**Background**

Finishing contractors struggle to find plasterers who will spread and smooth putty on interior walls all day. We want a self-propelled robot that drives along a wall, sprays putty on it and scrapes it smooth. We sell site machines from a catalogue to contractors and hire firms. Our trade is small-series machine building.

**Goals**

- Finish walls up to 4.0 m high.
- Lay a coat of at least 1 mm at 150 m² an hour while spraying.
- Carry at least 60 litres of putty.
- Take 10 kg of blade force and hose drag at the tool flange, on top of the finishing head.
- Work 6 hours on one charge of a 48 V battery.

**Constraints**

- Volume: 100 robots a year.
- Pass a clear doorway 1,000 mm wide and 2,100 mm high.
- Weigh at most 1,000 kg without putty, for site hoists.
- Climb a 1 in 12 ramp with a full load of putty.
- Work on slabs up to 2 degrees out of level.
- Tool flange to ISO 9409-1-50-4-M6, so that a sanding head can be fitted later.
- People share the floor. The machine must stop for them, with stop functions to ISO 13849-1, performance level d.
- Wet putty, sanding dust and washing by hand must not reach the electrics or the joints.
- Works cost: aim for 50,000 dollars.
- No single piece may need tooling above 10,000 dollars.
- Two fitters with a shop crane assemble each robot.

# The design

**What the wall asks**

1. **Load cases.** A 70-litre tank gives slack over the 60 litres and holds about 115 kg of putty. On a budget of 850 kg for the robot, the wheels must carry 965 kg. The blade needs a steady push of about 70 N. Hose drag brings the tool load to the brief's 10 kg.

**Reaching 4 m through a 2.1 m door**

2. **A telescopic lift under a six-axis arm.** The arm is 930 + 830 = 1,760 mm to the wrist, and the lift adds 1,100 mm.
   - A fixed shoulder at 1,810 mm would need an arm of about 2.46 m. The shoulder already carries an estimated 666 N m when stretched level. Another 0.7 m × 152 N makes 772 N m, over the 688 N m of its reducer.
   - A scissor table with that stroke would fill the body where battery, pump and tank must go. The column takes 220 × 260 mm.

3. **Three nested 6063 extrusions.** They measure 220 × 260, 180 × 200 and 120 × 160 mm and run on size 20 profile rails. The stretched arm, whose upper part stands 267 mm to one side, brings about 700 N m to the column. On carriages 160 mm apart that is 700 / (0.160 × 2) = 2.2 kN each. The peak torque of the arm's base joint acts across rails 110 mm apart: 1,200 / (0.110 × 2) = 5.5 kN. Together that is 7.7 kN, against 17.8 kN.

4. **One screw and two ropes.** A 32 × 5 ball screw lifts the middle stage, and two 4 mm wire ropes lift the inner one twice as fast.
   - Load: (28 + 2 × 115 kg) × 9.81 = 2.5 kN on estimated masses. The 3.2 N m servo gives 6.8 kN through its 2:1 belt, after losses.
   - Speed: 3,000 / 2 × 5 mm a minute is 125 mm/s, so 250 mm/s at the top.
   - A ball screw runs back under load, and the belt can fail. The screw therefore has its own 5 N m brake, against about 2 N m of load.

**Driving along the wall**

5. **Four identical steered wheels.** A two-wheel drive with castors must swing a body with a 1,440 mm diagonal at every wall. Steered wheels run parallel to the wall, then turn 90 degrees for the door. One module fits all corners, so the shop makes 400 of one kind, which serves the cost aim.
   - Ramp: (786 N slope + 284 N rolling) × 0.135 m / 4 = 36 N m a wheel, against 90 rated.
   - Steering: the tyre stands 105 mm beside its steering axis, so the wheel rolls round that axis. This leaves 0.7 × 2.4 kN × 24 mm = 40 N m of scrub, and the rated drive force adds 90 / 0.135 × 0.105 = 70 N m. The gear motor gives 54 × 42/18 = 126 N m, or about 120 after losses. With only two wheels carrying, the need rises to 150 N m, within its peak of 250.
   - Bearing: with two wheels carrying everything at peak drive, 4.7 kN × 105 mm and 1.6 kN × 358 mm combine to 766 N m. That makes 4.7 + 1.6 + 2 × 766/124 = 18.7 kN, against 50.9 kN static.

6. **A welded steel sandwich.** Plates of 15 and 8 mm stand 50 mm apart on square tube. The 80 kg battery hangs beneath, which keeps the centre of mass low.

**An arm that holds itself up**

7. **Three joint sizes for six axes.** Each joint has a hollow strain wave reducer, a frameless motor and a spring-applied brake.

| Joint | Needs | Rated |
|---|---|---|
| J2 | 666 N m (estimate) | 688 N m |
| J3 | 252 N m (estimate) | 320 N m |
| J4 to J6 | 9.81 × (10 × 0.17 + 5.5 × 0.32 + 3 × 0.145) = 38 N m | 52 N m |

   J1 turns about a vertical axis and uses J2's unit. J2's brake holds 8 × 160 = 1,280 N m.

8. **Castings and plain tube.** The joints' outer housings are sand-cast A356, because patterns suit 100 robots a year. The upper arm is 110 mm 6061 tube, 5.5 mm thick at its bonded seats. There 666 N m gives 15 MPa.

9. **Power inside, putty outside.** Supply and bus cables pass through the joints' 17 and 10 mm bores. The 21 mm putty hose cannot, and it may not bend below 130 mm radius. It runs outside in strap clips, over coated fabric sleeves that keep putty off the joints.

**A coat of even thickness**

10. **A sprung blade behind a leaning gun.** A rigid blade would turn every arm error into coat thickness. Two springs of 1.9 N/mm each, squeezed 9.5 mm when fitted and 9 mm more at work, press with 2 × 1.9 × 18.5 = 70 N. The 500 mm blade trails at 25 degrees.

11. **Bands of half a blade.** Bands 250 mm wide at 220 mm/s take 4 L/min for 1.2 mm. The bought pump gives 5 L/min at 25 MPa. The stainless trough falls 4 degrees to its outlet.

**Keeping putty from current, and people from the machine**

12. **A walled-off electrical bay.** The mounting plate and a bulkhead separate the electrics from tank and pump. Cables cross these two in sealed bushes. The eight from the front enter through one more, in the front sheet under the deck, since an open notch of 70 × 45 mm would let in dust and water. Along the bay that sheet stands on the floor, in sealant. The side door closes on a foam gasket.

13. **Stop before power-off.** Two stop buttons and two scanners have the drives brake. After 0.5 s both contactors drop and the brakes close. Beyond 3 degrees of tilt the lift may only sink and the arm only fold.

**Making**

- Frame, battery box, cabinet and tank: laser cut or sawn, folded or rolled, welded. The cabinet is 2 mm steel, which needs no moulds.
- Column: sawn from extrusions, milled, drilled in jigs.
- Joint housings, elbow, arm base, knuckles, rims: sand cast, then machined.
- Motor housings, shafts, flanges: turned from bar.
- Joint caps: printed in PA12.
- Tyres: compression moulded, bonded to the rims.
- Bought: motors, reducers, bearings, brakes, screw, rails, ropes, battery, pump, gun, valves, scanners, controls, hoses.

**Assembly and service**

1. Weld and coat the frame; fit the scanners and hang the battery.
2. Build the wheel modules and bolt them on.
3. Build the column from the inner stage outward and bolt it down.
4. Fit pump, tank and electrical plate, then lower the cabinet over them and lead the front's cables in through their bush.
5. Bolt the top plate to the column, which the roof's opening would not let through. Stack the arm from its base outward and dress it in its sleeves.
6. Fit head and hoses. Test the stop circuit before pumping water.

The pump leaves through the right-hand door, and the filter through the lower rear door. The lift's belt is changed from below, with the battery let down.

**Check against the brief**

- **4.0 m walls:** missed as drawn at floor and ceiling, though geometry gives the reach. Shoulder 2.91 + arm 1.74 − wrist 0.145 − blade 0.123 = 4.38 m. The hose's path in that pose is to be tested. So are the strips beside floor and ceiling, once the blade reaches them: the upright head stands about 250 mm above the blade's edge, and the wrist about 350 mm. Upright, it misses the top of a 4.0 m room, so the wrist must turn it over there; whether joints and hose allow that has to be worked out. Even then the blade's beam, which stands 43 mm beyond the edge, leaves a strip at the ceiling, as it does at the floor with the head upright. Beam and distance sensors must be set back behind the edge. So must the head's side plates, 17 mm beyond it, and hose and conduit, up to 160 mm. How the sensors then see the wall past the blade has to be worked out.
- **Coat and rate:** rate met, 1.2 mm at 0.25 × 0.22 × 3,600 = 198 m²/h while spraying. That is the coat as sprayed; how much of it the blade leaves has to be tested.
- **60 litres:** met, about 69 to the brim.
- **10 kg at the flange:** to be tested. J2 has only 3% in hand on an estimate, so its load must be worked out again from weighed parts. The same weight hung at the blade's edge would exceed the wrist's rated torque. The blade does push and drag there, so the wrist's true load must be worked out too.
- **6 hours at 48 V:** to be tested. 48 V × 173 Ah allows a mean of 1.4 kW, so the 3 kW pump cannot run flat out all day. The energy of a working day has to be added up.
- **Doorway:** width met, 877 mm over the latches. The low scanners would stay within it, 80 mm wide in the 86 mm beside the battery box. The shoulder's sleeves reach about 1,960 mm. The folded arm is to be tested.
- **Mass:** to be tested. The budget is 850 kg.
- **Ramp:** met, 36 of 90 N m, with the lift down.
- **2 degrees:** to be tested. I estimate tipping near 10 degrees with lift and arm out.
- **Tool flange:** met, four M6 on a 50 mm circle, with a 31.5 mm pilot and a 6 mm pin hole.
- **Level d:** missed as drawn, the rest to be calculated to ISO 13849-1 and tested. The scanners look out 445 mm above the floor and there is no bumper, so they miss a person lying down. More scanners, near the floor, must watch all four sides, since a bumper outside the swinging wheels would be too wide for the door. Where they see past those wheels has to be worked out, and the safety controller's six inputs are all taken, so one with more must replace it.
- **Putty, dust and washing:** to be tested. The bay's filter fan draws through open slots in the front sheet; if wash water gets past the filter, they need a hood. The front's cables fit their sealed bush: they reach √(11² + 7²) + 6 = 19.0 mm from its middle, in an opening of 19.5 mm radius.
- **Cost and tooling limit:** not costed. The parts list must be priced before release, with quotes for the column's extrusion dies and the tyre mould. Common wheel modules, three joint sizes, sand castings, folded steel and printed caps serve them.
- **Two fitters:** to be tested. Modules built aside and craned on serve this.

Two points stay open:

- There is no suspension, so a wheel can lift on a rough slab. How far the raised arm then tilts has to be worked out; if too far, one axle must rock.
- Some arm poses can hit the chassis. The controller must bar them, and those limits aren't written yet.

One weak spot I don't accept: if the lift ran into its top stops at peak force, it could bend the outer cap, which also holds the arm's ropes. The lift's drive must be set to brake at the upper switch, about 6 mm short of the stops, and to limit its current there. Should both fail, the cap must be made to bear the lift's 10 kN peak and the shock of screw and motor stopped from full speed. That shock has to be worked out, and the roof leaves the cap no room to thicken upward.

The low scanners with their safety controller, the stronger cap, the turned head and its set-back beam are not yet in the model that follows. I hold back its release for all four.

design.py (build123d, millimetres) builds the pieces and their assembly, and ends with product, the parts list, where each made piece names the folder of its shop programs. Its other words: bodies: what moves as one, the first standing still; joins: how the copies of a body hold; joints: a tree, each at 0 in the pose drawn; stops: copies that meet at the end of a range; couples: gears, screws, belts and cables; rolls: how it runs on the floor; springs: their two ends; cables: drawn only; order: each copy with the way it comes from, and how far; show: about six seconds of the product at work; along: threaded on before the wire is fixed; yearly: how many are made in a year; spec: the ratings, loads, sizes and flows of such a product; drives: what moves each axis; tools: tool points with their payload. Part 1 of 7:

FILE: design.py
"""Wall finishing robot: four steered wheels, a telescopic lift, a sleeved six-axis arm and a spray-and-scrape head."""
import math
from collections import defaultdict
from contextlib import contextmanager, nullcontext
from types import SimpleNamespace as Sizes

from build123d import *


# ---------------------------------------------------------------- standard sizes
PITCH = {3: 0.5, 4: 0.7, 5: 0.8, 6: 1, 8: 1.25, 10: 1.5}  # ISO 261, coarse
CLEAR = {3: 3.4, 4: 4.5, 5: 5.5, 6: 6.6, 8: 9, 10: 11}  # ISO 273, medium
HEAD = {3: 5.5, 4: 7, 5: 8.5, 6: 10, 8: 13, 10: 16}  # ISO 4762
COUNTERBORE = {3: 6.5, 4: 8, 5: 9.5, 6: 11, 8: 14, 10: 18}
SUNK_HEAD = 2.24  # ISO 10642, times the thread
SOCKET = {3: 2.5, 4: 3, 5: 4, 6: 5, 8: 6, 10: 8}
SLIP, EASY = 0.04, 0.12  # a pilot's play, off the shaft: close, and on large or hardened spigots
LEAD_IN = 0.5
BUTTON_HOLE, LEAD_HOLE = 22.4, 10
BOND = 0.06  # play in a glued seat
EAR_T = 4  # mounting ears of the electrical units
WASHERS = {6: (25, 1.5), 8: (24, 2), 12: (24, 2.5)}  # across, thick
PINS = {6: 16, 8: 24}  # ISO 2338 dowel pins: their lengths, half of which stands out
PIN_SLOT = 2  # of two dowels, one enters a reamed hole and the other a slot, so much longer than the pin is thick
NUT_H = 6.8  # ISO 4032 M8
UNIT_GAP = 0.4  # between the fixed and the turning part of a bought unit
GASKET = Sizes(w=14, t=6, gap=4)  # closed-cell EPDM foam, squeezed by a third

# ---------------------------------------------------------------- main sizes
HALF_W, HALF_L = 425, 580  # body
PLATE_Z, PLATE_T = 417, 15  # chassis plate, underside
FLOOR_Z, FLOOR_T = 490, 8  # cabinet floor, top
DECK_Z, STEP_Z, ROOF_Z = 547, 1145, 1400
COLUMN_X, COLUMN_Y = -120, -45
TOP_PLATE_Z, TOP_PLATE_T = 1735, 25

# ---------------------------------------------------------------- chassis
PLATE_INSET, PLATE_R, CORNER_R = 10, 40, 50
PLATE_TOP = PLATE_Z + PLATE_T
RAIL, RAIL_WALL, RAIL_X, BAR_T, BAR_Y, SCANNER_GAP = FLOOR_Z - FLOOR_T - PLATE_TOP, 5, 330, 10, 550, 70
BAR_H = 25  # the end bars hang under the floor, and the scanners look out beneath them
RAIL_L, BAR_L = 2 * BAR_Y - BAR_T - SCANNER_GAP, 2 * RAIL_X + RAIL / 2
CROSS_YS, PLUG_WELD_XS = (COLUMN_Y - 260, COLUMN_Y + 150), (-220, -110, 0, 220)
TRACK, AXLES = 530, (-485, 425)  # steering axes
# A scanner hangs head down through the floor. Its scan plane, 69 from its base, lies 445 high: 13 over the chassis plate, 10 under the cabinet's corner.
SCANNER = Sizes(x=-372, y=-527, z=514, w=80, h=95, body=55, window=82, head=64, corner=8, gap=1, pitch=32)
SCANNER_BRACKET = Sizes(w=50, t=3, nose=14, web=47, heel=76, screws=(66, 13))
SCANNER_LIGHT = Sizes(d=78, h=4)
CAMERA = Sizes(name="depth camera 90 x 24 x 25, USB", w=90, h=24, deep=25, r=6, finish="#34353a plastic", grams=75, x=-225)
HOLD_X, HOLD_YS, DRIVER_HOLE = 402, (-440, -140, 160), 12.5  # the cabinet's screws
DECK_POSTS = ((-280, 0, 280), (260, 530))
TRUNK, TRUNK_D = (-382, 80), 50  # the battery leads rise here
TRUNK_PIPE = Sizes(wall=2.4, l=100, z=410, hole=50.2)  # it joins the side box to the electrical bay, and stands 20 over the floor
BATTERY_BOX = Sizes(x=339, y0=-340, y1=140, z=195, t=4, lip=34, screw_xs=(-120, 0, 120))
BATTERY = Sizes(w=620, l=420, h=200, feet=(260, 160))
BATTERY_PLUG = Sizes(name="touch-proof service connector 48 V 175 A with sealed cap, grey", w=105, h=70, deep=26, r=6, finish="light grey plastic", grams=450, x=235, z=285, hole=36)
SIDE_BOX = Sizes(y0=-50, y1=207, z=186, deep=82, t=4, lid_z0=160, lid_z1=480, posts=(48, 88), key=(0, 318), port=(85, 340))
CONTACTOR = Sizes(name="DC contactor 48 V 250 A, 24 V coil", w=56, h=60, deep=58, finish="black plastic", grams=450, at=((10, -58), (92, -58)))
FUSE = Sizes(name="covered fuse holder with 150 A main fuse", w=44, h=80, deep=40, finish="dark grey plastic", grams=250, at=(-95, -46))
BRANCH_FUSES = Sizes(name="covered fuse block, 200 A through bar with 15 A and 80 A branch fuses", w=36, h=60, deep=58, finish="dark grey plastic", grams=250, at=(-49, -30))
ISOLATOR = Sizes(name="sealed battery isolator 48 V 250 A with padlock handle", w=70, h=60, deep=34, r=6, finish="black plastic", grams=350, z=360, hole=34, handle=(56, 14, 16), shackle=7)

# ---------------------------------------------------------------- wheel modules
WHEEL_D, RIM_D, WHEEL_IN, WHEEL_OUT, WEB, WEB_T = 270, 216, 55, 155, 112, 12  # along the axle from the steering axis
AXLE_Z = WHEEL_D / 2
TREAD, GROOVE_W, GROOVE_H, SHOULDER_R = 26, 9, 6, 14
STEER = Sizes(d=170, h=52, lip=4, room=92, roof=8, centre=26, bolts=((-30, 20), 52), pins=(-5, 62), pilot=42, ears=((-18, 4), 41), ear_rim=7)
SLEW = Sizes(bore=80, d=165, w=22, race=124, inner_pcd=97, outer_pcd=148, count=10, screw=5, sink=5.4)  # crossed roller bearing
SLEW_Z = PLATE_Z - STEER.h + STEER.lip - SLEW.w
MODULE, GEAR_TEETH, PINION_TEETH, BACKLASH, GEAR_Z, GEAR_W = 2, 42, 18, 0.1, 377, 30
GEAR_CENTRES = MODULE * (GEAR_TEETH + PINION_TEETH) / 2
GEAR = Sizes(pcd=54, count=6, screw=8, sink=8.5, pilot=30, stub=22, bore=17, top=437)
PINION = Sizes(w=32, shaft=25)
SPLINE = Sizes(d=22, module=1.25, teeth=16)  # DIN 5480 W22 x 1.25 x 16
STEER_MOTOR = Sizes(head=64, high=85, axis=55, side=60, length=190, flange=8)
ANGLE_SENSOR = Sizes(d=38, h=18, ear=17)
KNUCKLE = Sizes(top=136, land=112, neck=76, neck_z=283, leg=32, leg_w=70, eye=140, boss=72, bore=22, port=25, port_z=240)
WHEEL_MOTOR = Sizes(flange=136, flange_t=10, pcd=116, count=6, d=96, end=-245, hub=88, hub_pcd=66, pilot=40)

# ---------------------------------------------------------------- lift: three nested sections; heights are those of the closed column
RISE, STROKE = 75, 550  # of the middle stage: as drawn, and in all; the inner one goes twice as far
# A stage has two profile rails on one face, and the stage round it has their four carriages on a plate in that face.
OUTER = Sizes(x0=-100, x1=120, y0=-120, y1=140, z0=510, z1=1382, rails=None, guides="Y")
MIDDLE = Sizes(x0=-80, x1=100, y0=-100, y1=100, z0=582, z1=1433, rails="Y", guides="X")
INNER = Sizes(x0=-60, x1=60, y0=-80, y1=80, z0=632, z1=TOP_PLATE_Z - 2 * RISE, rails="X", guides=None)
STAGE = Sizes(wall=8, rail_wall=14, edge=2, corner=33, port=11, block=30, opening=78, block_port=21, block_pin=8, top_pins=30, cap_t=12, base_t=12, window=70)
PROFILE_RAIL = Sizes(l=820, w=20, h=17.5, waist=14.6, pitch=60, count=14, hole=6, sink=8.5, track=110, groove=2)  # size 20, in milled grooves
CARRIAGE = Sizes(h=30, gap=4.6, w=44, l=77.5, block=50.5, holes=(18, 16), deep=6, downs=(45, 205))  # downs: from the stage's top
GUIDE_PLATE = Sizes(w=196, h=250, t=12, screw_y=89, screws=(45, 85, 125, 165, 205), pin=232)
WIPER = Sizes(w=6, t=5, bite=0.5)  # the felt is cut smaller than its stage; the roof presses the outer one to 4
CAP_GAP, OUTER_CAP_X, CAP_EAR, ROOF_GAP = 1, 192, (145, 56), 4
FOOT = Sizes(x0=-125, x1=145, y0=-285, y1=175, screw=8, screw_xs=(-113, 133), screw_ys=(-225, -150, 20, 115), sink=8.5, well=(-237, 122))
BUFFER = Sizes(d=40, h=60, x=68)
BALL_SCREW = Sizes(d=32, lead=5, top=1220, shoulder=546, journal=25, end=20, nut=48, nut_l=90, flange=74, flange_t=12, pcd=60, screw=6, sink=6.5)  # the nut's screws are sunk, which leaves the buffers their stroke
THRUST = Sizes(d=62, pilot=54, side=90, t=12, pitch=68, low=505, race=40, nut=38, nut_h=12)
SCREW_BRAKE = Sizes(shaft=26, brake=80, brake_h=20, disc=60, brake_pcd=70, brake_screw=4, brake_nm=5, z=491)  # holds the lift if the belt fails; the load asks 2 N m
# The draw wire measures the top plate's true height: 1091 of it are out with the lift closed, and 2191 at the top.
DRAW_WIRE = Sizes(name="draw-wire encoder 2500 mm, 24 V, CAN", w=72, h=80, deep=55, finish="aluminium", grams=550, y=82, wire_y=60)
PULLEY_Z, PULLEY_W, BELT_W, BELT_PITCH, BELT_T, BELT_CENTRES, PULLEY_TEETH = 437, 28, 20, 5, 2, 179, (48, 24)
MOTOR_PLATE = Sizes(w=150, l=104, t=10, screws=(60, 30), hole=13)  # the belt is tightened in the foot's wide holes
LIFT_MOTOR = Sizes(side=80, length=180, pilot=70, pcd=90, shaft=19, shaft_l=40, collar=5, plug=22, plug_z=130)  # its angled plug points down, so that the cable passes under the carrier's loop
SHEAVE = Sizes(d=90, x=119, z=36, w=42, rope=4, rope_y=15, axle=15, guard=52, guard_t=2, screw_y=41)
ROPE_STUD = Sizes(screw=8, thread=65, shank=7, shank_l=40, spare=16)  # each rope is set by its nuts on the outer cap
ROPE_ANCHOR = Sizes(w=60, h=44, t=24, z=60, screw_z=10)  # reached through the stages' windows with the lift closed
STAGE_STOP = Sizes(w=56, h=30, t=10, screw_z=19)
SWITCH_Y, SWITCH_ZS, SWITCH_REACH = 27, (592, 1114), 18  # one switch at each end of the stroke
TOP_PLATE_W = 210
CARRIER = Sizes(x=-107, y=-155, w=45, l=60, wall=5, link=25, links=33, screw_y=22, bend=75, bend_z=805, end_links=2, end_z=1342)
CARRIER_LANES = Sizes(loom=(-12, 8), conduit=(6, -11), divider=(-6.5, -5))  # off the carrier's middle: the two lie side by side, with dividers between them
CARRIER_GUIDE = Sizes(w=70, y0=-62, y1=42, t=8, play=1, screws=(20, -50))
CARRIER_HANGER = Sizes(w=80, z0=1210, t=3, screws=(20, 1228))
BRACKET = Sizes(x0=-135, x1=70, y0=-190, y1=-84, t=5, screw_xs=(-70, 50), screw_y=-95, eye=(45, -150), eye_d=16.4)
ELBOW_FITTING = 30
PUTTY_LOOP = Sizes(x=45, y=-200, bend=135, bend_z=720, top=1690)  # 1/2 inch hose to EN 857 2SC bends to 130; at full lift 45 of it hang straight under the ferrule
HOSE_BRACKET = Sizes(y0=20, y1=95, z0=1250, z1=1340, t=3, reach=70, screw_ys=(32, 56), screw_z=1265)
UNION = Sizes(thread=24, pitch=1.5, hole=24.5, bore=12, stud=40, axis=20, reach=43, nut=30, nut_h=20, grip=12, lock=32, lock_h=9)  # ISO 8434-1 16S
HOSE_END = Sizes(ferrule=27, neck=18, rigid=60, bore=10)  # DN 12; rigid: beyond the stud
HOSE_GUIDE = Sizes(d=100, h=30, hole=56, bore=46)
HOSE_GUARD = Sizes(d=36, l=320, rib=5, pitch=16)

# ---------------------------------------------------------------- putty and air
TANK = Sizes(x=245, r=140, y0=-475, l=635, axis=818, fall=4, top=1130, t=2, outlet=28, outlet_wall=1.5, outlet_at=30, outlet_l=100, back=10, back_at=(135, -440), spigot_l=30)  # 70 litres; it falls toward the outlet
HATCH = Sizes(x0=200, x1=375, y0=-420, y1=110, top=1165, gap=3, play=1, lid=16, seal=16, seal_t=2, bite=0.5)
DRAIN = Sizes(side=50, socket=10, h=70, port=40, tail=25, tail_l=22)
LEVEL = Sizes(d=30, h=40, at=(145, -60))
CRADLE = Sizes(ys={"Low": -370, "High": 30}, drop=70, foot=35, t=3, screw_x=100, play=0.4)
PUMP = Sizes(x=245, y=-170, w=220, l=350, h=180, foot=5, inlet_z=550, screws=(98, 140))
MANIFOLD = Sizes(x=45, y=-365, w=50, l=60, z0=70, z1=167, web=8, inlet=(15, 90), filter=50, filter_l=150, filter_z=140, valve=30, sensor=22, reach=36)  # heights are over the floor
COMPRESSOR = Sizes(x=-125, y=-385, w=150, l=90, h=120)
RECEIVER = Sizes(name="air receiver 1 L, 10 bar, with safety valve, drain and regulator", w=80, h=240, deep=82, finish="blue paint", grams=1300, z=920)

# ---------------------------------------------------------------- electrics: devices lie at (y, z) on a plate behind the side door
# The plate and a bulkhead wall the electrical bay off from tank and pump, from floor to roof.
PANEL = Sizes(x=-260, y0=-410, deep=40, t=4, foot_ys=(-340, -150, 40), stay_z=990, stay_ys=(-55, -5),
              ways=((-290, 550, 44), (COLUMN_Y - BELT_CENTRES, 550, 36), *[(COLUMN_Y + SWITCH_Y, z, 12) for z in SWITCH_ZS], (140, 805, 16), (-351, 1367, 36)))  # cable ways: y, z, diameter
BAY_SEAL = Sizes(w=25, t=8, gap=6, over=5)  # foam tape in the cabinet, which the plate squeezes by a quarter
BULKHEAD = Sizes(x=-246, y=PANEL.y0 - BAY_SEAL.gap, flange=30, vent=(-345, 1325), ways=((-335, 560, 50), (-364, 625, 36), (-345, 1005, 36), (-330, 1232, 36)))  # cable ways: x, z, diameter
DEVICES = {
    "Wheel drive": Sizes(name="two-axis servo drive 48 V, 2 x 15 A, 45 A peak, brake outputs with own supply, safe torque off, CAN", w=60, h=150, deep=90, finish="black paint", grams=1100, at=[(y, 680) for y in (-360, -285, -210, -135)]),
    "Lift drive": Sizes(name="servo drive 48 V 40 A, 80 A peak, two brake outputs, safe torque off, CAN", w=60, h=150, deep=90, finish="black paint", grams=1200, at=[(-60, 680)]),
    "Pump drive": Sizes(name="brushless motor drive 48 V 80 A, CAN", w=80, h=150, deep=90, finish="black paint", grams=1800, at=[(30, 680)]),
    "Distribution block": Sizes(name="distribution block 48 V 200 A with 7 fuses and precharge", w=160, h=100, deep=90, finish="grey plastic", grams=1100, at=[(10, 900)]),
    "Converter": Sizes(name="DC converter 48 V to 24 V 20 A 480 W with remote on and fused outputs", w=110, h=100, deep=90, finish="aluminium", grams=1300, at=[(-150, 900)]),
    "Release relay": Sizes(name="brake release relay 48 V 6 A with fuse", w=24, h=100, deep=90, finish="grey plastic", grams=150, at=[(-218, 900)]),
    "Safety relay": Sizes(name="safety controller 24 V, six two-channel inputs, reset input, instant and delayed contacts", w=45, h=100, deep=90, finish="yellow plastic", grams=300, at=[(-255, 900)]),
    "Tilt sensor": Sizes(name="two-axis safety tilt sensor 24 V for an upright face, two channels, set to 3 degrees", w=40, h=44, deep=24, finish="black plastic", grams=100, at=[(18, 1020)]),
    "Router": Sizes(name="Ethernet switch with dual-band radio and gyroscope, 24 V 10 W", w=80, h=100, deep=90, finish="dark grey paint", grams=600, at=[(-345, 900)]),
    "Computer": Sizes(name="fanless industrial computer 24 V 60 W, CAN, Ethernet, USB, inputs", w=200, h=150, deep=90, finish="dark grey paint", grams=2800, at=[(-298, 1130)]),
    "Arm controller": Sizes(name="motion controller 24 V, Ethernet, two-channel safe stop 1 input, with a 48 V 25 A arm output and CAN", w=160, h=150, deep=90, finish="grey paint", grams=2200, at=[(-112, 1130)])}
INTERFACE = Sizes(w=90, h=80, holes=(40, 35), post=12, at=(55, 1130))

# ---------------------------------------------------------------- cabinet
SHEET, FLANGE_W, SEAM = 2, 35, 2
FRONT_Y, LEAN_Z, ROOF_FRONT_Y, STEP_X = 200, 880, 100, 175
SKIRT_X, SKIRT_Y, SKIRT_Z = -299, -477, 455
DOORS = {  # the opening, from its hinge edge to its latch edge
    "Side": Sizes(face="left", hinge=120, latch=-446, z0=545, z1=1172, latch_z=825),
    "Rear": Sizes(face="rear", hinge=-338, latch=-95, z0=607, z1=1370, latch_z=985),
    "Pump": Sizes(face="rear", hinge=136, latch=-70, z0=533, z1=726, latch_z=630),
    "Tank": Sizes(face="right", hinge=130, latch=-500, z0=510, z1=1100, latch_z=825)}  # the pump slides out here
PIVOT = Sizes(edge=15, deep=12, d=6, play=0.5, flange=24, block=(26, 12), swing=102)
DOOR_FRAME = Sizes(end=8, beyond=16, deep=34, lip=20)  # a gutter behind the side door's seam, which drains through the bulkhead
DOOR_RIM = Sizes(x=269, w=470, h=602)  # it presses the gasket, inside the pivots and the latch
KEEP = Sizes(w=30, l=80, t=3, over=9, play=0.5)
LATCH = Sizes(w=26, h=112, proud=5, edge=45, spindle=-30, screw=(42, 0), hole=16, cam=44, cam_t=4, ramp=(4, 2.5), square=6)
CONTROL_BOX = Sizes(x0=-75, z0=1152, proud=16, buttons=((140, 1320), (140, 1287)))
GAUGE = Sizes(name="battery gauge with display, 48 V", w=81, h=48, deep=8, r=4, finish="#55565c plastic", grams=90, at=(124, 1203), hole=LEAD_HOLE)
POCKET = Sizes(x0=250, x1=410, z0=1042, z1=1132, deep=36, stop=322, button=385, z=1088)
SOCKET_COVER = Sizes(name="charging socket 48 V 60 A with flap and sealed back", w=89, h=75, deep=10, r=6, finish="#4a4043 plastic", grams=220, at=(323, 604), hole=24)
LAMP = Sizes(name="LED status lamp 24 V 3 W", w=163, h=22, deep=10, r=8, finish="white plastic", grams=70, at=(330, 665), hole=LEAD_HOLE)
SHELF = Sizes(x0=180, y0=-715, y1=-480, t=3, screw_xs=(210, 390), screw_ys=(-555, -505))
FAN = Sizes(side=120, deep=25, pitch=105, xs=(-345, -170, 0), z=700, slots=7, filter=14)  # the first blows filtered air through the electrical bay
ANTENNA = Sizes(d=70, h=14, at=(100, -540))
FRONT_STOP = (-340, 830)  # a second stop button, on the deck's side
FRONT_WAY = (-311, 519, 44)  # the front's cables enter the electrical bay here, under the deck: x, z, diameter
CLINCH = {5: (6.4, 8.7, 2), 6: (8.7, 11, 4)}  # hole, body, height

# ---------------------------------------------------------------- arm
SHOULDER_Z, UPPER_ARM, FOREARM = 1960, 930, 830
ARM_TURN, UPPER_RISE, FORE_RISE, TOOL_TURN = 145, 37, -65, 102

# rear end of a joint: bearing, brake, encoder rings and board
WIDE_END = Sizes(name="large", shaft=30, shaft_bore=25, bearing=42, race=34, tube=23, journal=22, seat=20, tube_bore=17, brake=80, brake_h=25, disc=60, brake_pcd=70, brake_screw=4, brake_nm=8,
                 post_pcd=96, post=35, lead_r=45, lead_hole=8, board=108, board_hole=24, notch=0, core=4.6, bend=21, neck_lead=(28, 32))
SLIM_END = Sizes(name="small", shaft=20, shaft_bore=16, bearing=32, race=22, tube=15, journal=14, seat=13, tube_bore=10, brake=56, brake_h=16, disc=42, brake_pcd=49, brake_screw=3, brake_nm=1,
                 post_pcd=66, post=25, lead_r=31, lead_hole=5, board=76, board_hole=16, notch=8, core=2.6, bend=15, neck_lead=(8, 18))
TUBE_BUSH_L, TUBE_SEAT_L, OUTPUT_RIM, PRESS = 10, 10, 17, 0.04  # the cable tube runs in a bush in the rotor shaft
BEARING_W, MOTOR_FLOOR, ENCODER_RIM, ENCODER_T, ENCODER_GAP, BOARD_T = 7, 10, 14, 5, 3, 1.6
BEARING_FLOAT = 0.5  # the rear bearing stands clear of its seat's end, on a wave washer: the reducer alone locates the rotor
WAVE_WASHER = Sizes(room=1.5, free=3, bite=0.3, t=0.3, w=2.3, play=0.4, waves=3)
AIR_GAP, HUB_FLAT, CAST_BLEND, SET_SCREW_L = 0.6, 0.8, 3, 6
SEAL_T, SEAL_FREE, SEAL_GRIP = 2, 2.4, 2  # the face seal is squeezed 17 %, and stretched onto the output

# a mouth takes a close spigot up to its collar; the collar and a ring of sunk radial screws carry the bending
SHOULDER_MOUTH = Sizes(d=130, play=0.09, wall=8, depth=26, count=12, screw=8, length=20)
WIDE_MOUTH = Sizes(d=110, play=0.08, wall=8, depth=24, count=12, screw=6, length=16)
SLIM_MOUTH = Sizes(d=76, play=0.07, wall=6, depth=20, count=8, screw=5, length=12)
UPPER_TUBE, FORE_TUBE = Sizes(d=110, wall=6, seat=99, plug=70), Sizes(d=76, wall=5, seat=67, plug=50)  # bored, and bonded onto the plugs of their turned ends
TUBE_END = Sizes(collar=8, wall=6, spigot_wall=14)

# joints: z runs toward the output from the reducer's seat, x toward the housing's neck
LARGE = Sizes(size=50, ratio=160, rated=688, peak=1200, speed=48, flange=214, flange_t=18, pcd=197, screw=8, screw_l=40, body=175, depth=48, out=34, input=-57, bore=58, shaft=68,
              out_d=136, out_pcd=96, out_n=12, out_screw=8, out_screw_l=25, in_d=80, in_pcd=70, in_screw=4, in_screw_l=35,
              stator=150, stack=25, winding=7.5, stator_bore=116, rotor_bore=98, rim=3, motor_nm=9, floor=-98, lip=5, cup=182, collar=45, end=WIDE_END, spigot=SHOULDER_MOUTH, lead_r=62, lane=86,
              front=-5, front_d=214, front_l=26, barrel=198, room=186, rear=-172, neck_z=-92, neck=130, mouth=SHOULDER_MOUTH, cap_h=14, grams=(9200, 2700, 1160, 1590, 603))
MEDIUM = Sizes(size=40, ratio=100, rated=320, peak=738, speed=77, flange=175, flange_t=14, pcd=158, screw=6, screw_l=30, body=140, depth=40, out=30, input=-48, bore=46, shaft=55,
               out_d=118, out_pcd=88, out_n=12, out_screw=6, out_screw_l=20, in_d=64, in_pcd=55, in_screw=4, in_screw_l=35,
               stator=115, stack=25, winding=6.5, stator_bore=87, rotor_bore=72, rim=2, motor_nm=4.3, floor=-88, lip=4, cup=146, collar=41, end=WIDE_END, spigot=WIDE_MOUTH, lead_r=47, lane=68,
               front=-4, front_d=175, front_l=22, barrel=162, room=150, rear=-162, neck_z=-78, neck=108, mouth=WIDE_MOUTH, cap_h=14, grams=(5236, 1540, 660, 924, 367))
SMALL = Sizes(size=20, ratio=100, rated=52, peak=107, speed=180, flange=95, flange_t=8, pcd=84, screw=3, screw_l=16, body=74, depth=25.5, out=19, input=-31.5, bore=21, shaft=26,
              out_d=62, out_pcd=46, out_n=8, out_screw=4, out_screw_l=12, in_d=34, in_pcd=27.5, in_screw=3, in_screw_l=20,
              stator=70, stack=10, winding=5, stator_bore=51, rotor_bore=40, rim=1.2, motor_nm=0.75, floor=-55, lip=3, cup=78, collar=27, end=SLIM_END, spigot=SLIM_MOUTH, lead_r=31, lane=42.4,
              front=-3, front_d=97, front_l=14, barrel=96, room=86, rear=-108, neck_z=-52, neck=66, mouth=SLIM_MOUTH, cap_h=18, grams=(938, 276, 120, 195, 72))
ELBOW = Sizes(front=0, front_d=126, front_l=28, cup=WIDE_MOUTH.d, barrel=SMALL.barrel, room=SMALL.room, rear=-128, neck_z=-72, neck=80, mouth=SLIM_MOUTH)
FLANGE_SCREWS, INPUT_SCREWS, REAR_LIP, CAP_SCREWS, CAP_WALL, CORD, CORD_GROOVE, CAST_STEP = 12, 6, 8, 4, 3, 2, 1.55, 5
TOOL_FLANGE = Sizes(d=63, pcd=50, screw=6, count=4, pilot=31.5, dowel=6, face=41)  # ISO 9409-1-50-4-M6
ARM_BASE = Sizes(d=200, t=14, pcd=170, screw=10, count=6, port=16, port_z=27, turn=240)  # the port takes a cable gland M16 x 1.5
ARM_BASE_H = SHOULDER_Z + LARGE.neck_z - LARGE.collar - TOP_PLATE_Z - TOP_PLATE_T
ARM_OFFSET = LARGE.neck + LARGE.collar - LARGE.neck_z
ELBOW_OFFSET = MEDIUM.collar - MEDIUM.neck_z - ELBOW.neck_z
WRIST_OFFSET = SMALL.neck + SMALL.collar - SMALL.neck_z

# sleeves. Rows: place along the link, from and to across it, height on the closed and on the open side, depth of the folds
CLOTH, FOLD_POINTS, FOLD_STEP, FOLD_PITCH, FOLDS = 1.5, 28, 14, 55, 8
UPPER_BANDS, FORE_BANDS, BAND_W, BAND_T = (290, 680), (195, 550), 14, 1.5
UPPER_TIE, FORE_TIE = UPPER_TUBE.d / 2 + CLOTH, FORE_TUBE.d / 2 + CLOTH


def tied(x, r):
    return tuple((x + dx, -r, r, r, r, 0) for dx in (-22, 22))


def crown(x, r):
    """A flat end."""
    return tuple((x, -across, across, across, across, 0) for across in (r, 0.4))


UPPER_ROWS = (*crown(-149, 24)[::-1], (-140, -62, 62, 60, 80, 2), (-100, -122, 112, 122, 170, 6), (0, -150, 146, 160, 220, 9), (85, -128, 124, 128, 175, 8), (160, -80, 78, 80, 90, 5), (215, -70, 62, 64, 64, 3),
              *tied(UPPER_BANDS[0], UPPER_TIE), (370, -74, 62, 64, 64, 4), (480, -72, 62, 65, 65, 5), (600, -66, 62, 63, 63, 3), *tied(UPPER_BANDS[1], UPPER_TIE),
              (760, -72, 76, 74, 76, 4), (840, -90, 114, 134, 150, 7), (930, -114, 130, 178, 210, 8), (996, -100, 104, 150, 170, 6), (1030, -62, 58, 76, 84, 2), *crown(1050, 32))
FORE_ROWS = (*crown(-84, 20)[::-1], (-77, -46, 46, 46, 54, 1), (-56, -78, 76, 80, 126, 4), (0, -100, 92, 100, 160, 7), (70, -86, 78, 84, 130, 6), (125, -52, 58, 52, 54, 3),
             *tied(FORE_BANDS[0], FORE_TIE), (275, -47, 58, 47, 47, 4), (370, -46, 60, 48, 48, 5), (470, -44, 54, 46, 46, 3), *tied(FORE_BANDS[1], FORE_TIE),
             (630, -50, 53, 48, 48, 4), (735, -64, 58, 66, 70, 5), (785, -80, 82, 88, 140, 6), (835, -90, 86, 98, 152, 7), (880, -72, 68, 80, 120, 4), (904, -42, 42, 44, 50, 1), *crown(912, 20))
SHOULDER_ROWS = ((-186, -116, 110, 112, 112, 3), (-130, -134, 120, 128, 150, 9), (-50, -160, 122, 146, 220, 12), (30, -166, 138, 150, 230, 12), (85, -132, 132, 130, 190, 8), (114, -80, 84, 80, 110, 2), *crown(122.5, 36))
WRIST_ROWS = ((-86, -68, 70, 62, 66, 3), (-50, -74, 92, 76, 120, 6), (0, -76, 100, 84, 150, 7), (45, -75, 94, 78, 120, 6), (74, -60, 64, 57, 68, 2), *crown(83.5, 36))
SLEEVE_GAP, FORE_SIDE, ROOT_SIDE = 3, 78, 119  # the cloth that twists over a joint is parted in a plane square to it
UPPER_SIDE, UPPER_JOIN, FORE_JOIN = ELBOW_OFFSET - FORE_SIDE - SLEEVE_GAP, UPPER_BANDS[0], FORE_BANDS[1]  # two lengths of sleeve meet under a strap
SLEEVE_MOUTHS, GATHER, GATHER_W, GATHER_BLEND = (116, 96, 54), 8, 14, 12  # radii round the three sizes of joint, where the cloth is gathered
SLEEVES = {  # side: where the open side ends; mouth: its place along the link and its radius; cuff: where the sleeve is cut off
    "Shoulder": Sizes(rows=SHOULDER_ROWS, side=ARM_OFFSET - ROOT_SIDE - SLEEVE_GAP, mouth=(0, SLEEVE_MOUTHS[1]), cuff=-170, keep=Keep.TOP),
    "Arm root": Sizes(rows=[row for row in UPPER_ROWS if row[0] < UPPER_JOIN + 30], side=ROOT_SIDE, mouth=(0, SLEEVE_MOUTHS[0]), cuff=UPPER_JOIN, keep=Keep.BOTTOM),
    "Upper arm": Sizes(rows=[row for row in UPPER_ROWS if row[0] > UPPER_JOIN - 30], side=UPPER_SIDE, mouth=(UPPER_ARM, SLEEVE_MOUTHS[1]), cuff=UPPER_JOIN, keep=Keep.TOP),
    "Forearm": Sizes(rows=[row for row in FORE_ROWS if row[0] < FORE_JOIN + 30], side=FORE_SIDE, mouth=(0, ELBOW.front_d / 2 + 9), cuff=FORE_JOIN, keep=Keep.BOTTOM),
    "Arm end": Sizes(rows=[row for row in FORE_ROWS if row[0] > FORE_JOIN - 30], side=FORE_SIDE, mouth=(FOREARM, SLEEVE_MOUTHS[2]), cuff=FORE_JOIN, keep=Keep.TOP),
    "Wrist": Sizes(rows=WRIST_ROWS, side=WRIST_OFFSET - FORE_SIDE - SLEEVE_GAP, mouth=(0, SLEEVE_MOUTHS[2]), cuff=-FORE_SIDE, keep=Keep.TOP)}
PAD_D, PADS = 44, {"Shoulder": 27, "Wrist": 8}
HOSE_D, HOSE_EYE, HOSE_REACH = 21, 26, 24  # hose and conduit lie side by side in the holders' eyes
LOOP_TIE = Sizes(d=4, sleeve=27, at=(((145, -215, -190), 15, 160), ((160, -135, -390), 40, 130)))  # under the wrist: place, lean and twist of each tie
HOLDERS = {"Upper arm hose holder": (UPPER_TIE, -25), "Elbow hose holder": (FORE_TIE, 60), "Wrist hose holder": (FORE_TIE, -40)}  # radius, slant of the eye
ELBOW_EYE_TURN = 15  # the eyes on either side of the elbow are turned about their tubes, to lead the hose across in one easy bend

# ---------------------------------------------------------------- head: z runs forward from the tool flange, y up, x to the left
FORCE_SENSOR = Sizes(d=80, h=38, bolts=(31, 13), sink=28)
HUB = Sizes(d=156, z0=4, z1=44, wall=4)
YOKE = Sizes(x=55, toe=18, t=3, y0=-62, y1=62, nose=280, nose_y0=-140, nose_y1=10, crest=((130, 75), (112, 165)), keel=150, knee=90)
GUIDE = Sizes(y=-112, z0=200, z1=257, h=35, rod_x=24, screws=(214, 243))
ROD_D, BALL_BUSH_D = 12, 21
BLADE_SPRING = Sizes(outer=16.5, wire=1.5, coils=7, free=50)
# The blade trails at 25 degrees to the wall and rides on the wet putty, which lifts it with 47 to 94 N; the springs give 70 N, 9 into their travel.
BEAM = Sizes(l=500, y0=-166, y1=-54, z=300, t=3, top=36, lip=32, trail=25, screw_xs=(-220, -110, 0, 110, 220), screw_at=18)
BLADE = Sizes(t=0.6, w=70, start=6, strip=24, strip_t=4, pressed=9)
BLADE_TRAVEL = BEAM.z - YOKE.nose
# The gun leans ahead of the blade: 175 from the wall its 80 degree fan is 295 wide, for bands of half a blade. 4 L/min at 220 mm/s lays 1.2 mm, 200 m2/h.
GUN = Sizes(side=44, tip=(50, 215), lean=35, guard=50, body=90, piston=25, screws=(65, 125), port=95)  # back from the tip
VALVE = Sizes(name="solenoid valve 3/2, G1/8, 24 V 3 W, sealed", w=60, h=26, deep=22, r=3, finish="black plastic", grams=110, at=(70, 120))  # beside the gun, so that it opens at once
RANGER = Sizes(name="laser distance sensor 24 V 2 W, 50 to 600 mm", w=110, h=32, deep=24, r=3, finish="black plastic", grams=130, at=((170, -128), (-170, -128)), eye=8)  # its eye looks out under the blade
GUIDE_LIGHT = Sizes(w=115, h=14, t=6, at=(185, -153))


UP, DOWN = (Align.CENTER, Align.CENTER, Align.MIN), (Align.CENTER, Align.CENTER, Align.MAX)
X, Y, Z = Vector(1, 0, 0), Vector(0, 1, 0), Vector(0, 0, 1)
WORLD, FLIP = Location(), Rot(180, 0, 0)


def frame(origin, x, z):
    return Location(Plane(origin=origin, x_dir=x, z_dir=z))


def ring(d, count, z=0, start=None):
    """Places on a bolt circle, which straddle the x axis unless a start angle is given."""
    start = 180 / count if start is None else start
    return [Rot(0, 0, start + 360 * k / count) * Pos(d / 2, 0, z) for k in range(count)]


def radial(d, count, z):
    """Places round a cylinder, with z pointing outward."""
    return [place * Rot(0, 90, 0) for place in ring(d, count, z, 0)]


def grid(xs, ys, z=0):
    return [Pos(x, y, z) for x in xs for y in ys]


def both(v):
    return (-v, v)


def half_section(*corners):
    """The sketch of a round piece, from corners (diameter, z) or (diameter, z, chamfer)."""
    points = [Vector(c[0] / 2, c[1]) for c in corners]
    outline = []
    for k, (corner, p) in enumerate(zip(corners, points)):
        sides = (points[k - 1], points[(k + 1) % len(points)])
        outline += [p + (q - p).normalized() * corner[2] for q in sides] if len(corner) > 2 else [p]
    with BuildSketch(Plane.XZ) as section:
        Polygon(*[(p.X, p.Y) for p in outline], align=None)
    return section.sketch


def sleeve_section(outer, inner, z0, z1):
    return half_section((inner, z0), (outer, z0), (outer, z1), (inner, z1))


def block(x0, x1, y0, y1, z0, z1, mode=Mode.ADD):
    with Locations((x0, y0, z0)):
        Box(x1 - x0, y1 - y0, z1 - z0, align=Align.MIN, mode=mode)


def bore(places, d, depth):
    """A hole downward from each place. Tapped holes have the thread's major diameter."""
    with Locations(*places):
        Cylinder(d / 2, depth, align=DOWN, mode=Mode.SUBTRACT)


def countersink(places, m, depth):
    bore(places, CLEAR[m], depth)
    with Locations(*[place * Pos(0, 0, 1) for place in places]):
        Cone(1, SUNK_HEAD * m / 2 + 1, SUNK_HEAD * m / 2, align=DOWN, mode=Mode.SUBTRACT)


def counterbore(places, m, sink, depth):
    bore(places, CLEAR[m], depth)
    bore(places, COUNTERBORE[m], sink)


def pin_seats(pair, d, depth):
    """Seats for two dowels, downward from their places: a reamed hole at the first, and at the second a slot that points at it."""
    hole, slot = pair
    bore([hole], d, depth)
    with BuildSketch(Plane(origin=slot.position, x_dir=slot.position - hole.position, z_dir=way_of(slot))) as outline:
        SlotOverall(d + PIN_SLOT, d + SLIP)
    extrude(outline.sketch, amount=-depth, mode=Mode.SUBTRACT)


def tapped(m, places, depth):
    """The threads of a bought part."""
    return [{"male": False, "d": m, "pitch": PITCH[m], "from": list(p.position), "to": list((p * Pos(0, 0, -depth)).position)} for p in places]


def folded(plane, t, *corners):
    """The section of a bent sheet, t thick to the left of the corners (u, v) or (u, v, inside radius); the radius is t unless given."""
    line = [Vector(c[0], c[1]) for c in corners]
    lefts = [Z.cross(q - p).normalized() for p, q in zip(line, line[1:])]
    other = [p + (a + b) * (t / (1 + a.dot(b))) for p, a, b in zip(line, [lefts[0], *lefts], [*lefts, lefts[-1]])]
    with BuildSketch(plane) as section:
        Polygon(*[(p.X, p.Y) for p in line + other[::-1]], align=None)
        for k in range(1, len(line) - 1):
            r = corners[k][2] if len(corners[k]) > 2 else t
            outside, inside = (line[k], other[k]) if lefts[k - 1].cross(lefts[k]).Z > 0 else (other[k], line[k])
            fillet(section.vertices().sort_by_distance(outside)[0], r + t)
            fillet(section.vertices().sort_by_distance(inside)[0], r)
    return section.sketch


def tray(w, h, deep, t, open_side=False):
    """A w x h sheet on z = 0 with flanges folded up on four sides, or on all but the one at -y."""
    x, y = w / 2, h / 2
    with BuildPart() as part:
        extrude(folded(Plane.XZ.offset(y - (0 if open_side else 2 * t)), t, (-x, deep), (-x, 0), (x, 0), (x, deep)), amount=h - (2 if open_side else 4) * t, dir=Y)
        extrude(folded(Plane.YZ, t, *([] if open_side else [(-y, deep)]), (-y, 0), (y, 0), (y, deep)), amount=x - 2 * t, both=True)
    return part.part


def rim_angle(w, h, high, t):
    """One of the two angles that make a w x h rim."""
    with BuildPart() as rim:
        extrude(folded(Plane.XY, t, (w / 2, -h / 2), (w / 2, h / 2), (t - w / 2, h / 2)), amount=high, dir=Z)
    return rim.part


def channel_end(w, deep, t):
    """Closes a folded channel, w wide and deep outside, whose back lies on z = 0."""
    with BuildPart() as end:
        block(0, t, *both(w / 2 - t), t, deep)
        fillet(end.edges().filter_by(Axis.X).group_by(Axis.Z)[0], t)
    return end.part


def window(place, w, h, depth, r=2):
    """Cuts a rounded opening downward from a place."""
    with BuildSketch(Plane(place)) as opening:
        RectangleRounded(w, h, r)
    extrude(opening.sketch, amount=-depth, mode=Mode.SUBTRACT)


def hex_socket(z, across, depth):
    with BuildSketch(Plane.XY.offset(z - depth)) as socket:
        RegularPolygon(across / 2, 6, major_radius=False)
    return socket.sketch


# ---------------------------------------------------------------- screws
def make_cap_screw(m, length):
    with BuildPart() as screw:
        revolve(half_section((0, -length), (m, -length, 0.1 * m), (m, 0), (HEAD[m], 0), (HEAD[m], m, 0.1 * m), (0, m)), Axis.Z)
        extrude(hex_socket(m, SOCKET[m], 0.55 * m), amount=m, mode=Mode.SUBTRACT)
    return screw.part


def make_button_screw(m, length):
    rim, high = 1.9 * m, 0.55 * m
    with BuildPart() as screw:
        revolve(half_section((0, -length), (m, -length, 0.1 * m), (m, 0), (rim, 0), (rim, 0.2 * high), (0.8 * rim, 0.7 * high), (0.45 * rim, high), (0, high)), Axis.Z)
        extrude(hex_socket(high, 0.62 * m, 0.6 * high), amount=m, mode=Mode.SUBTRACT)
    return screw.part


def make_sunk_screw(m, length):
    rim = SUNK_HEAD * m
    with BuildPart() as screw:
        revolve(half_section((0, -length), (m, -length, 0.1 * m), (m, (m - rim) / 2), (rim, 0), (0, 0)), Axis.Z)
        extrude(hex_socket(0, 0.62 * m, 0.4 * m), amount=m, mode=Mode.SUBTRACT)
    return screw.part


def make_pin(d):
    with BuildPart() as pin:
        revolve(half_section((0, 0), (d, 0, 0.1 * d), (d, PINS[d], 0.1 * d), (0, PINS[d])), Axis.Z)
    return pin.part


def make_standoff(m, length):
    """Hexagon standoff: stud below, tapped hole above."""
    with BuildPart() as standoff:
        extrude(hex_socket(0, HEAD[m], 0), amount=length)
        Cylinder(m / 2, 2 * m, align=DOWN)
        bore([Pos(0, 0, length)], m, 2.5 * m)
    return standoff.part


def ears(d):
    return grid([0], both(d.h / 2 + 8), EAR_T)


def make_device(d):
    """A bought electrical unit: w x h, deep off its mounting face, with two ears and a terminal row."""
    with BuildPart() as device:
        Box(d.w, d.h, d.deep, align=UP)
        chamfer(device.edges().group_by(Axis.Z)[-1], 2)
        Box(min(d.w, 30), d.h + 32, EAR_T, align=UP)
        bore(ears(d), CLEAR[4], EAR_T)
        with Locations((0, 0.3 * d.h, d.deep)):
            with GridLocations(8, 0, int(min(d.w, 120) / 8) - 2, 1):
                Box(4, 0.2 * d.h, 3, mode=Mode.SUBTRACT)
    return device.part


def studs(f, z=0):
    return [place * FLIP for place in grid(both(f.w / 2 - 12), [0], z)]


def make_fitting(f):
    """A bought unit on the face of a panel, screwed from behind: w x h, deep, with a sunk front."""
    with BuildPart() as fitting:
        with BuildSketch():
            RectangleRounded(f.w, f.h, f.r)
        extrude(amount=f.deep)
        chamfer(fitting.edges().group_by(Axis.Z)[-1], 1)
        window(Pos(0, 0, f.deep), f.w - 10, f.h - 8, 1, max(f.r - 4.5, 1))
        bore(studs(f), 4, 7.5)
    return fitting.part


def make_button(head, high):
    """The operator of a 22 mm panel button (IEC 60947-5-1)."""
    with BuildPart() as button:
        revolve(half_section((0, -14), (22, -14), (22, 0), (29, 0), (29, high * 0.4, 1), (18, high * 0.4), (18, high * 0.55), (head, high * 0.55), (head, high, high * 0.25), (0, high)), Axis.Z)
    return button.part


def make_contact_block():
    with BuildPart() as contacts:
        Cylinder(15, 14, align=DOWN)
        block(-15, 15, -16, 16, -42, -14)
        bore([WORLD], 22, 14)
    return contacts.part


def make_cable_bush(hole, long):
    # the membrane that seals round the cables is left out
    with BuildPart() as bush:
        barb = -long - 0.3
        revolve(half_section((hole - 5, barb - 3), (hole - 2, barb - 3), (hole + 1.4, barb), (hole - 0.2, barb), (hole - 0.2, 0), (hole + 6, 0), (hole + 6, 2, 0.8), (hole - 5, 2, 0.8)), Axis.Z)
    return bush.part


def make_ring(outer, inner, high):
    with BuildPart() as part:
        revolve(sleeve_section(outer, inner, 0, high), Axis.Z)
    return part.part


def make_gasket(w, h):
    with BuildPart() as gasket:
        Box(w, h, GASKET.t, align=UP)
        window(Pos(0, 0, GASKET.t), w - 2 * GASKET.w, h - 2 * GASKET.w, GASKET.t)
    return gasket.part


def make_washer(m):
    across, thick = WASHERS[m]
    return make_ring(across, m + (1 if m > 10 else 0.4), thick)


def make_nut(m, across, high, collar=0):
    with BuildPart() as nut:
        extrude(hex_socket(0, across, 0), amount=high)
        Cylinder(0.45 * across, high + collar, align=UP)
        bore([Pos(0, 0, high + collar)], m, high + collar)
    return nut.part


# ---------------------------------------------------------------- chassis
MODULES = [Sizes(name=f"{end} {side}", fixed=frame((x, y, 0), (-x, 0, 0), Z), knuckle=frame((x, y, 0), (0, y, 0), Z))
           for end, y in zip(("rear", "front"), AXLES) for side, x in zip(("left", "right"), both(TRACK / 2))]
DIAGONAL = (WORLD, Rot(0, 0, 180))  # scanners, cameras and rails repeat corner to corner


def steer_bolts(z):
    return grid(STEER.bolts[0], both(STEER.bolts[1]), z)


def steer_pins(z):
    return grid([STEER.pins[0]], both(STEER.pins[1]), z)


def motor_flange(grow=0):
    """The steering motor's flange: its middle, off the motor's shaft, and its two sides."""
    (x0, x1), y = STEER.ears
    return (x0 + x1) / 2, x1 - x0 + 2 * (STEER.ear_rim + grow), 2 * (y + STEER.ear_rim + grow)


SCANNERS = [turn * frame((SCANNER.x, SCANNER.y, SCANNER.z), -X - Y, -Z) for turn in DIAGONAL]  # x looks out over the corner


def scanner_outline(grow=0):
    r = SCANNER.w / 2 + grow
    with BuildSketch() as outline:
        Circle(r)
        Rectangle(r, 2 * r, align=(Align.MAX, Align.CENTER))
        fillet([v for v in outline.vertices().group_by(Axis.X)[0] if abs(v.Y) > r / 2], SCANNER.corner + grow)
    return outline.sketch


def scanner_feet(over):
    x, y = SCANNER_BRACKET.screws
    return [p * FLIP for p in grid([-x], both(y), SCANNER.z - FLOOR_Z - over)]


def scanner_screws(z):
    return [p * FLIP for p in grid([0], both(SCANNER.pitch / 2), z)]


def battery_box_screws(z):
    b = BATTERY_BOX
    return [p * FLIP for p in grid(b.screw_xs, (b.y0 - b.lip + 12, b.y1 + b.lip - 12), z)]


def make_chassis_plate():
    with BuildPart() as plate:
        with BuildSketch(Plane.XY.offset(PLATE_Z)):
            RectangleRounded(2 * (HALF_W - PLATE_INSET), 2 * (HALF_L - PLATE_INSET), PLATE_R)
            for module in MODULES:  # angle sensor, gear motor and its ears
                with Locations(module.fixed):
                    with Locations((GEAR_CENTRES, 0)):
                        RectangleRounded(STEER_MOTOR.head + 6, STEER_MOTOR.head + 6, 4, mode=Mode.SUBTRACT)
                    with Locations((GEAR_CENTRES + motor_flange()[0], 0)):
                        RectangleRounded(*motor_flange(2)[1:], 4, mode=Mode.SUBTRACT)
                    Circle(32, mode=Mode.SUBTRACT)
            with Locations((COLUMN_X, COLUMN_Y - BELT_CENTRES / 2)):  # the lift's belt is changed through here, with the battery let down
                RectangleRounded(130, BELT_CENTRES + 100, 20, mode=Mode.SUBTRACT)
        extrude(amount=PLATE_T)
        bore([m.fixed * p for m in MODULES for p in steer_bolts(PLATE_TOP)], CLEAR[8], PLATE_T)
        bore([m.fixed * p for m in MODULES for p in steer_pins(PLATE_TOP)], 8, PLATE_T)
        bore(battery_box_screws(PLATE_Z), 8, PLATE_T)
        bore([turn * Pos(SCANNER.x, SCANNER.y, PLATE_TOP) for turn in DIAGONAL], SCANNER.head + 2 * SCANNER.gap, PLATE_T)
        bore(grid(both(HOLD_X), HOLD_YS, PLATE_TOP), DRIVER_HOLE, PLATE_T)
        bore([Pos(*TRUNK, PLATE_TOP)], TRUNK_PIPE.hole, PLATE_T)
    return plate.part

def make_floor_plate():
    with BuildPart() as plate:
        with BuildSketch(Plane.XY.offset(FLOOR_Z - FLOOR_T)) as outline:
            RectangleRounded(2 * HALF_W, 2 * HALF_L, 4)
            with Locations((-HALF_W, -HALF_L)):  # the cabinet's corner comes down past the floor
                Rectangle(2 * (SKIRT_X + HALF_W + 1), 2 * (SKIRT_Y + HALF_L + 1), mode=Mode.SUBTRACT)
            with Locations((-HALF_W + SHEET + 1, -HALF_L + SHEET + 1)):
                RectangleRounded(300, 300, CORNER_R - SHEET - 1, align=Align.MIN)
            with Locations(*[(0, y) for y in AXLES]):
                RectangleRounded(2 * RAIL_X - RAIL - 2, 118, 10, mode=Mode.SUBTRACT)
            with Locations((COLUMN_X, COLUMN_Y + sum(FOOT.well) / 2)):
                RectangleRounded(MOTOR_PLATE.w + 10, FOOT.well[1] - FOOT.well[0], 10, mode=Mode.SUBTRACT)
            with Locations(*grid(PLUG_WELD_XS, CROSS_YS)):  # plug welded to the cross members and ground flush
                SlotOverall(50, 14, mode=Mode.SUBTRACT)
        extrude(amount=FLOOR_T)
        bore(grid(both(HOLD_X), HOLD_YS, FLOOR_Z), CLEAR[6], FLOOR_T)
        bore(grid(*DECK_POSTS, FLOOR_Z), 5, FLOOR_T)
        bore([COLUMN * p for p in foot_screws(FLOOR_Z)], FOOT.screw, FLOOR_T)
        bore(floor_screws(FLOOR_Z), 6, FLOOR_T)
        bore([Pos(*TRUNK, FLOOR_Z)], TRUNK_PIPE.hole, FLOOR_T)
        for place in SCANNERS:
            extrude(place * scanner_outline(SCANNER.gap), amount=SCANNER.body, dir=-Z, mode=Mode.SUBTRACT)
            bore([place * p for p in scanner_feet(0)], 6, FLOOR_T)
    return plate.part


def make_rail(length):
    with BuildPart() as rail:
        with BuildSketch():
            RectangleRounded(RAIL, RAIL, RAIL_WALL + 2)
            RectangleRounded(RAIL - 2 * RAIL_WALL, RAIL - 2 * RAIL_WALL, 2, mode=Mode.SUBTRACT)
        extrude(amount=length)
    return rail.part


def camera_on_bar():
    return frame((CAMERA.x - RAIL / 4, -BAR_T / 2, 0), X, -Y)


def make_end_bar():
    with BuildPart() as bar:
        Box(BAR_L, BAR_T, BAR_H)
        bore([camera_on_bar() * p * FLIP for p in studs(CAMERA)], CLEAR[4], BAR_T)
        bore([camera_on_bar()], LEAD_HOLE + 1, BAR_T)
    return bar.part


def make_scanner():
    s = SCANNER
    with BuildPart() as scanner:
        extrude(scanner_outline(), amount=s.body)
        revolve(half_section((0, s.body), (s.head - 10, s.body), (s.head - 2, s.window), (s.head, s.window), (s.head, s.h, 2), (0, s.h)), Axis.Z)
        bore(scanner_screws(0), 5, 8)
    return scanner.part


def make_scanner_bracket():
    b, foot = SCANNER_BRACKET, SCANNER.z - FLOOR_Z - SCANNER_BRACKET.t
    with BuildPart() as bracket:
        extrude(folded(Plane.XZ, b.t, (-b.heel, foot), (-b.web, foot), (-b.web, -b.t), (b.nose, -b.t)), amount=b.w / 2, both=True)
        bore(scanner_screws(-b.t), CLEAR[5], b.t)
        bore(scanner_feet(b.t), CLEAR[6], b.t)
    return bracket.part


def make_scanner_light():
    return make_ring(SCANNER_LIGHT.d, SCANNER.head + 2 * SCANNER.gap, SCANNER_LIGHT.h)


def battery_feet(z):
    return [p * FLIP for p in grid(both(BATTERY.feet[0]), both(BATTERY.feet[1]), z)]


BATTERY_AT = Pos(0, (BATTERY_BOX.y0 + BATTERY_BOX.y1) / 2, BATTERY_BOX.z + BATTERY_BOX.t)
BATTERY_PLUG_AT = frame((BATTERY_PLUG.x, BATTERY_BOX.y0, BATTERY_PLUG.z), Z, -Y)
SIDE_BOX_AT = frame((-BATTERY_BOX.x, (SIDE_BOX.y0 + SIDE_BOX.y1) / 2, (SIDE_BOX.z + PLATE_Z) / 2), -Y, -X)
ISOLATOR_AT = frame((-BATTERY_BOX.x - (SIDE_BOX.deep + 2 * SIDE_BOX.t) / 2, SIDE_BOX.y1, ISOLATOR.z), Z, Y)
SIDE_PORT = frame((-BATTERY_BOX.x - SIDE_BOX.t, *SIDE_BOX.port), -Y, -X)


def make_battery_box():
    b = BATTERY_BOX
    with BuildPart() as box:
        extrude(folded(Plane.YZ, b.t, (b.y0 - b.lip, PLATE_Z - b.t), (b.y0, PLATE_Z - b.t), (b.y0, b.z), (b.y1, b.z), (b.y1, PLATE_Z - b.t), (b.y1 + b.lip, PLATE_Z - b.t)), amount=b.x, both=True)
        bore(battery_box_screws(PLATE_Z - b.t), CLEAR[8], b.t)
        bore([BATTERY_AT * p for p in battery_feet(-b.t)], CLEAR[8], b.t)
        bore([BATTERY_PLUG_AT * p * FLIP for p in studs(BATTERY_PLUG)], CLEAR[4], b.t)
        bore([BATTERY_PLUG_AT], BATTERY_PLUG.hole, b.t)
    return box.part


def side_posts(z):
    return grid(both(SIDE_BOX.posts[0]), both(SIDE_BOX.posts[1]), z)


def make_battery_box_end():
    b = BATTERY_BOX
    with BuildPart() as end:
        with BuildSketch(Plane.YZ.offset(-b.x)) as outline:
            with Locations((b.y0 + b.t, b.z + b.t)):
                Rectangle(b.y1 - b.y0 - 2 * b.t, PLATE_Z - b.z - b.t - 1, align=Align.MIN)
            chamfer(outline.vertices(), b.t)
        extrude(amount=b.t)
        bore([SIDE_BOX_AT * p for p in side_posts(0)], 4, b.t)
        bore([SIDE_BOX_AT * Pos(*FUSE.at, -EAR_T) * p for p in ears(FUSE)], 6, b.t)  # clear of the fuse holder's screws
        bore([SIDE_PORT], TRUNK_D, 2 * b.t)
    return end.part


def make_battery():
    with BuildPart() as battery:
        Box(BATTERY.w, BATTERY.l, BATTERY.h, align=UP)
        fillet(battery.edges().filter_by(Axis.Z), 12)
        window(Pos(0, 0, BATTERY.h), BATTERY.w - 40, BATTERY.l - 40, 2, 10)
        bore(battery_feet(0), 8, 15)
    return battery.part


SIDE_DEVICES = [(name, d, Pos(*at, SIDE_BOX.t)) for name, d, spots in (("Contactor", CONTACTOR, CONTACTOR.at), ("Main fuse", FUSE, [FUSE.at]), ("Branch fuses", BRANCH_FUSES, [BRANCH_FUSES.at])) for at in spots]
SIDE_W, SIDE_H, SIDE_WALL = SIDE_BOX.y1 - SIDE_BOX.y0, PLATE_Z - SIDE_BOX.z, SIDE_BOX.deep - GASKET.gap
SIDE_ENDS = {"Isolator plate": SIDE_BOX_AT * Pos(-SIDE_W / 2, 0), "Side box end": SIDE_BOX_AT * Rot(0, 0, 180) * Pos(-SIDE_W / 2, 0)}


def make_side_box():
    """Back, top and bottom; the two ends are welded in tight."""
    s, local, y = SIDE_BOX, SIDE_BOX_AT.inverse(), SIDE_H / 2
    with BuildPart() as box:
        extrude(folded(Plane.YZ, s.t, (-y, SIDE_WALL), (-y, 0), (y, 0), (y, SIDE_WALL)), amount=SIDE_W / 2, both=True)
        bore(side_posts(s.t), CLEAR[4], s.t)
        bore([place * p for _, d, place in SIDE_DEVICES for p in ears(d)], 4, EAR_T + s.t)
        bore([local * SIDE_PORT], TRUNK_D, s.t)
        bore([local * Pos(*TRUNK, PLATE_Z)], TRUNK_PIPE.hole, s.t)
    return box.part


def make_side_box_end():
    return channel_end(SIDE_H, SIDE_WALL, SIDE_BOX.t)


def make_isolator_plate():
    seat = SIDE_ENDS["Isolator plate"].inverse() * ISOLATOR_AT
    with BuildPart() as plate:
        add(make_side_box_end())
        bore([seat * p * FLIP for p in studs(ISOLATOR)], CLEAR[4], SIDE_BOX.t)
        bore([seat], ISOLATOR.hole, SIDE_BOX.t)
    return plate.part


def make_trunk_pipe():
    return make_ring(TRUNK_D, TRUNK_D - 2 * TRUNK_PIPE.wall, TRUNK_PIPE.l)


def make_isolator():
    i = ISOLATOR
    with BuildPart() as isolator:
        add(make_fitting(i))
        with Locations((0, 0, i.deep - 1)):
            Box(*i.handle, align=UP)
        bore([frame((i.handle[0] / 3, i.h / 2, i.deep + i.handle[2] / 2), X, Y)], i.shackle, i.h)
    return isolator.part


KEY_AT = frame((-HALF_W, *SIDE_BOX.key), -Y, -X)


def make_side_box_lid():
    s = SIDE_BOX
    with BuildPart() as lid:
        with BuildSketch(Plane.YZ.offset(-HALF_W)):
            with Locations((s.y0, s.lid_z0)):
                RectangleRounded(s.y1 - s.y0, s.lid_z1 - s.lid_z0, 8, align=Align.MIN)
        extrude(amount=s.t)
        bore([SIDE_BOX_AT * p for p in side_posts(s.deep + s.t)], CLEAR[4], s.t)
        bore([KEY_AT], BUTTON_HOLE, s.t)
    return lid.part


# ---------------------------------------------------------------- wheel module: x points outward along the axle, or toward the gear motor
def slew_holes(pcd, z):
    return ring(pcd, SLEW.count, z)
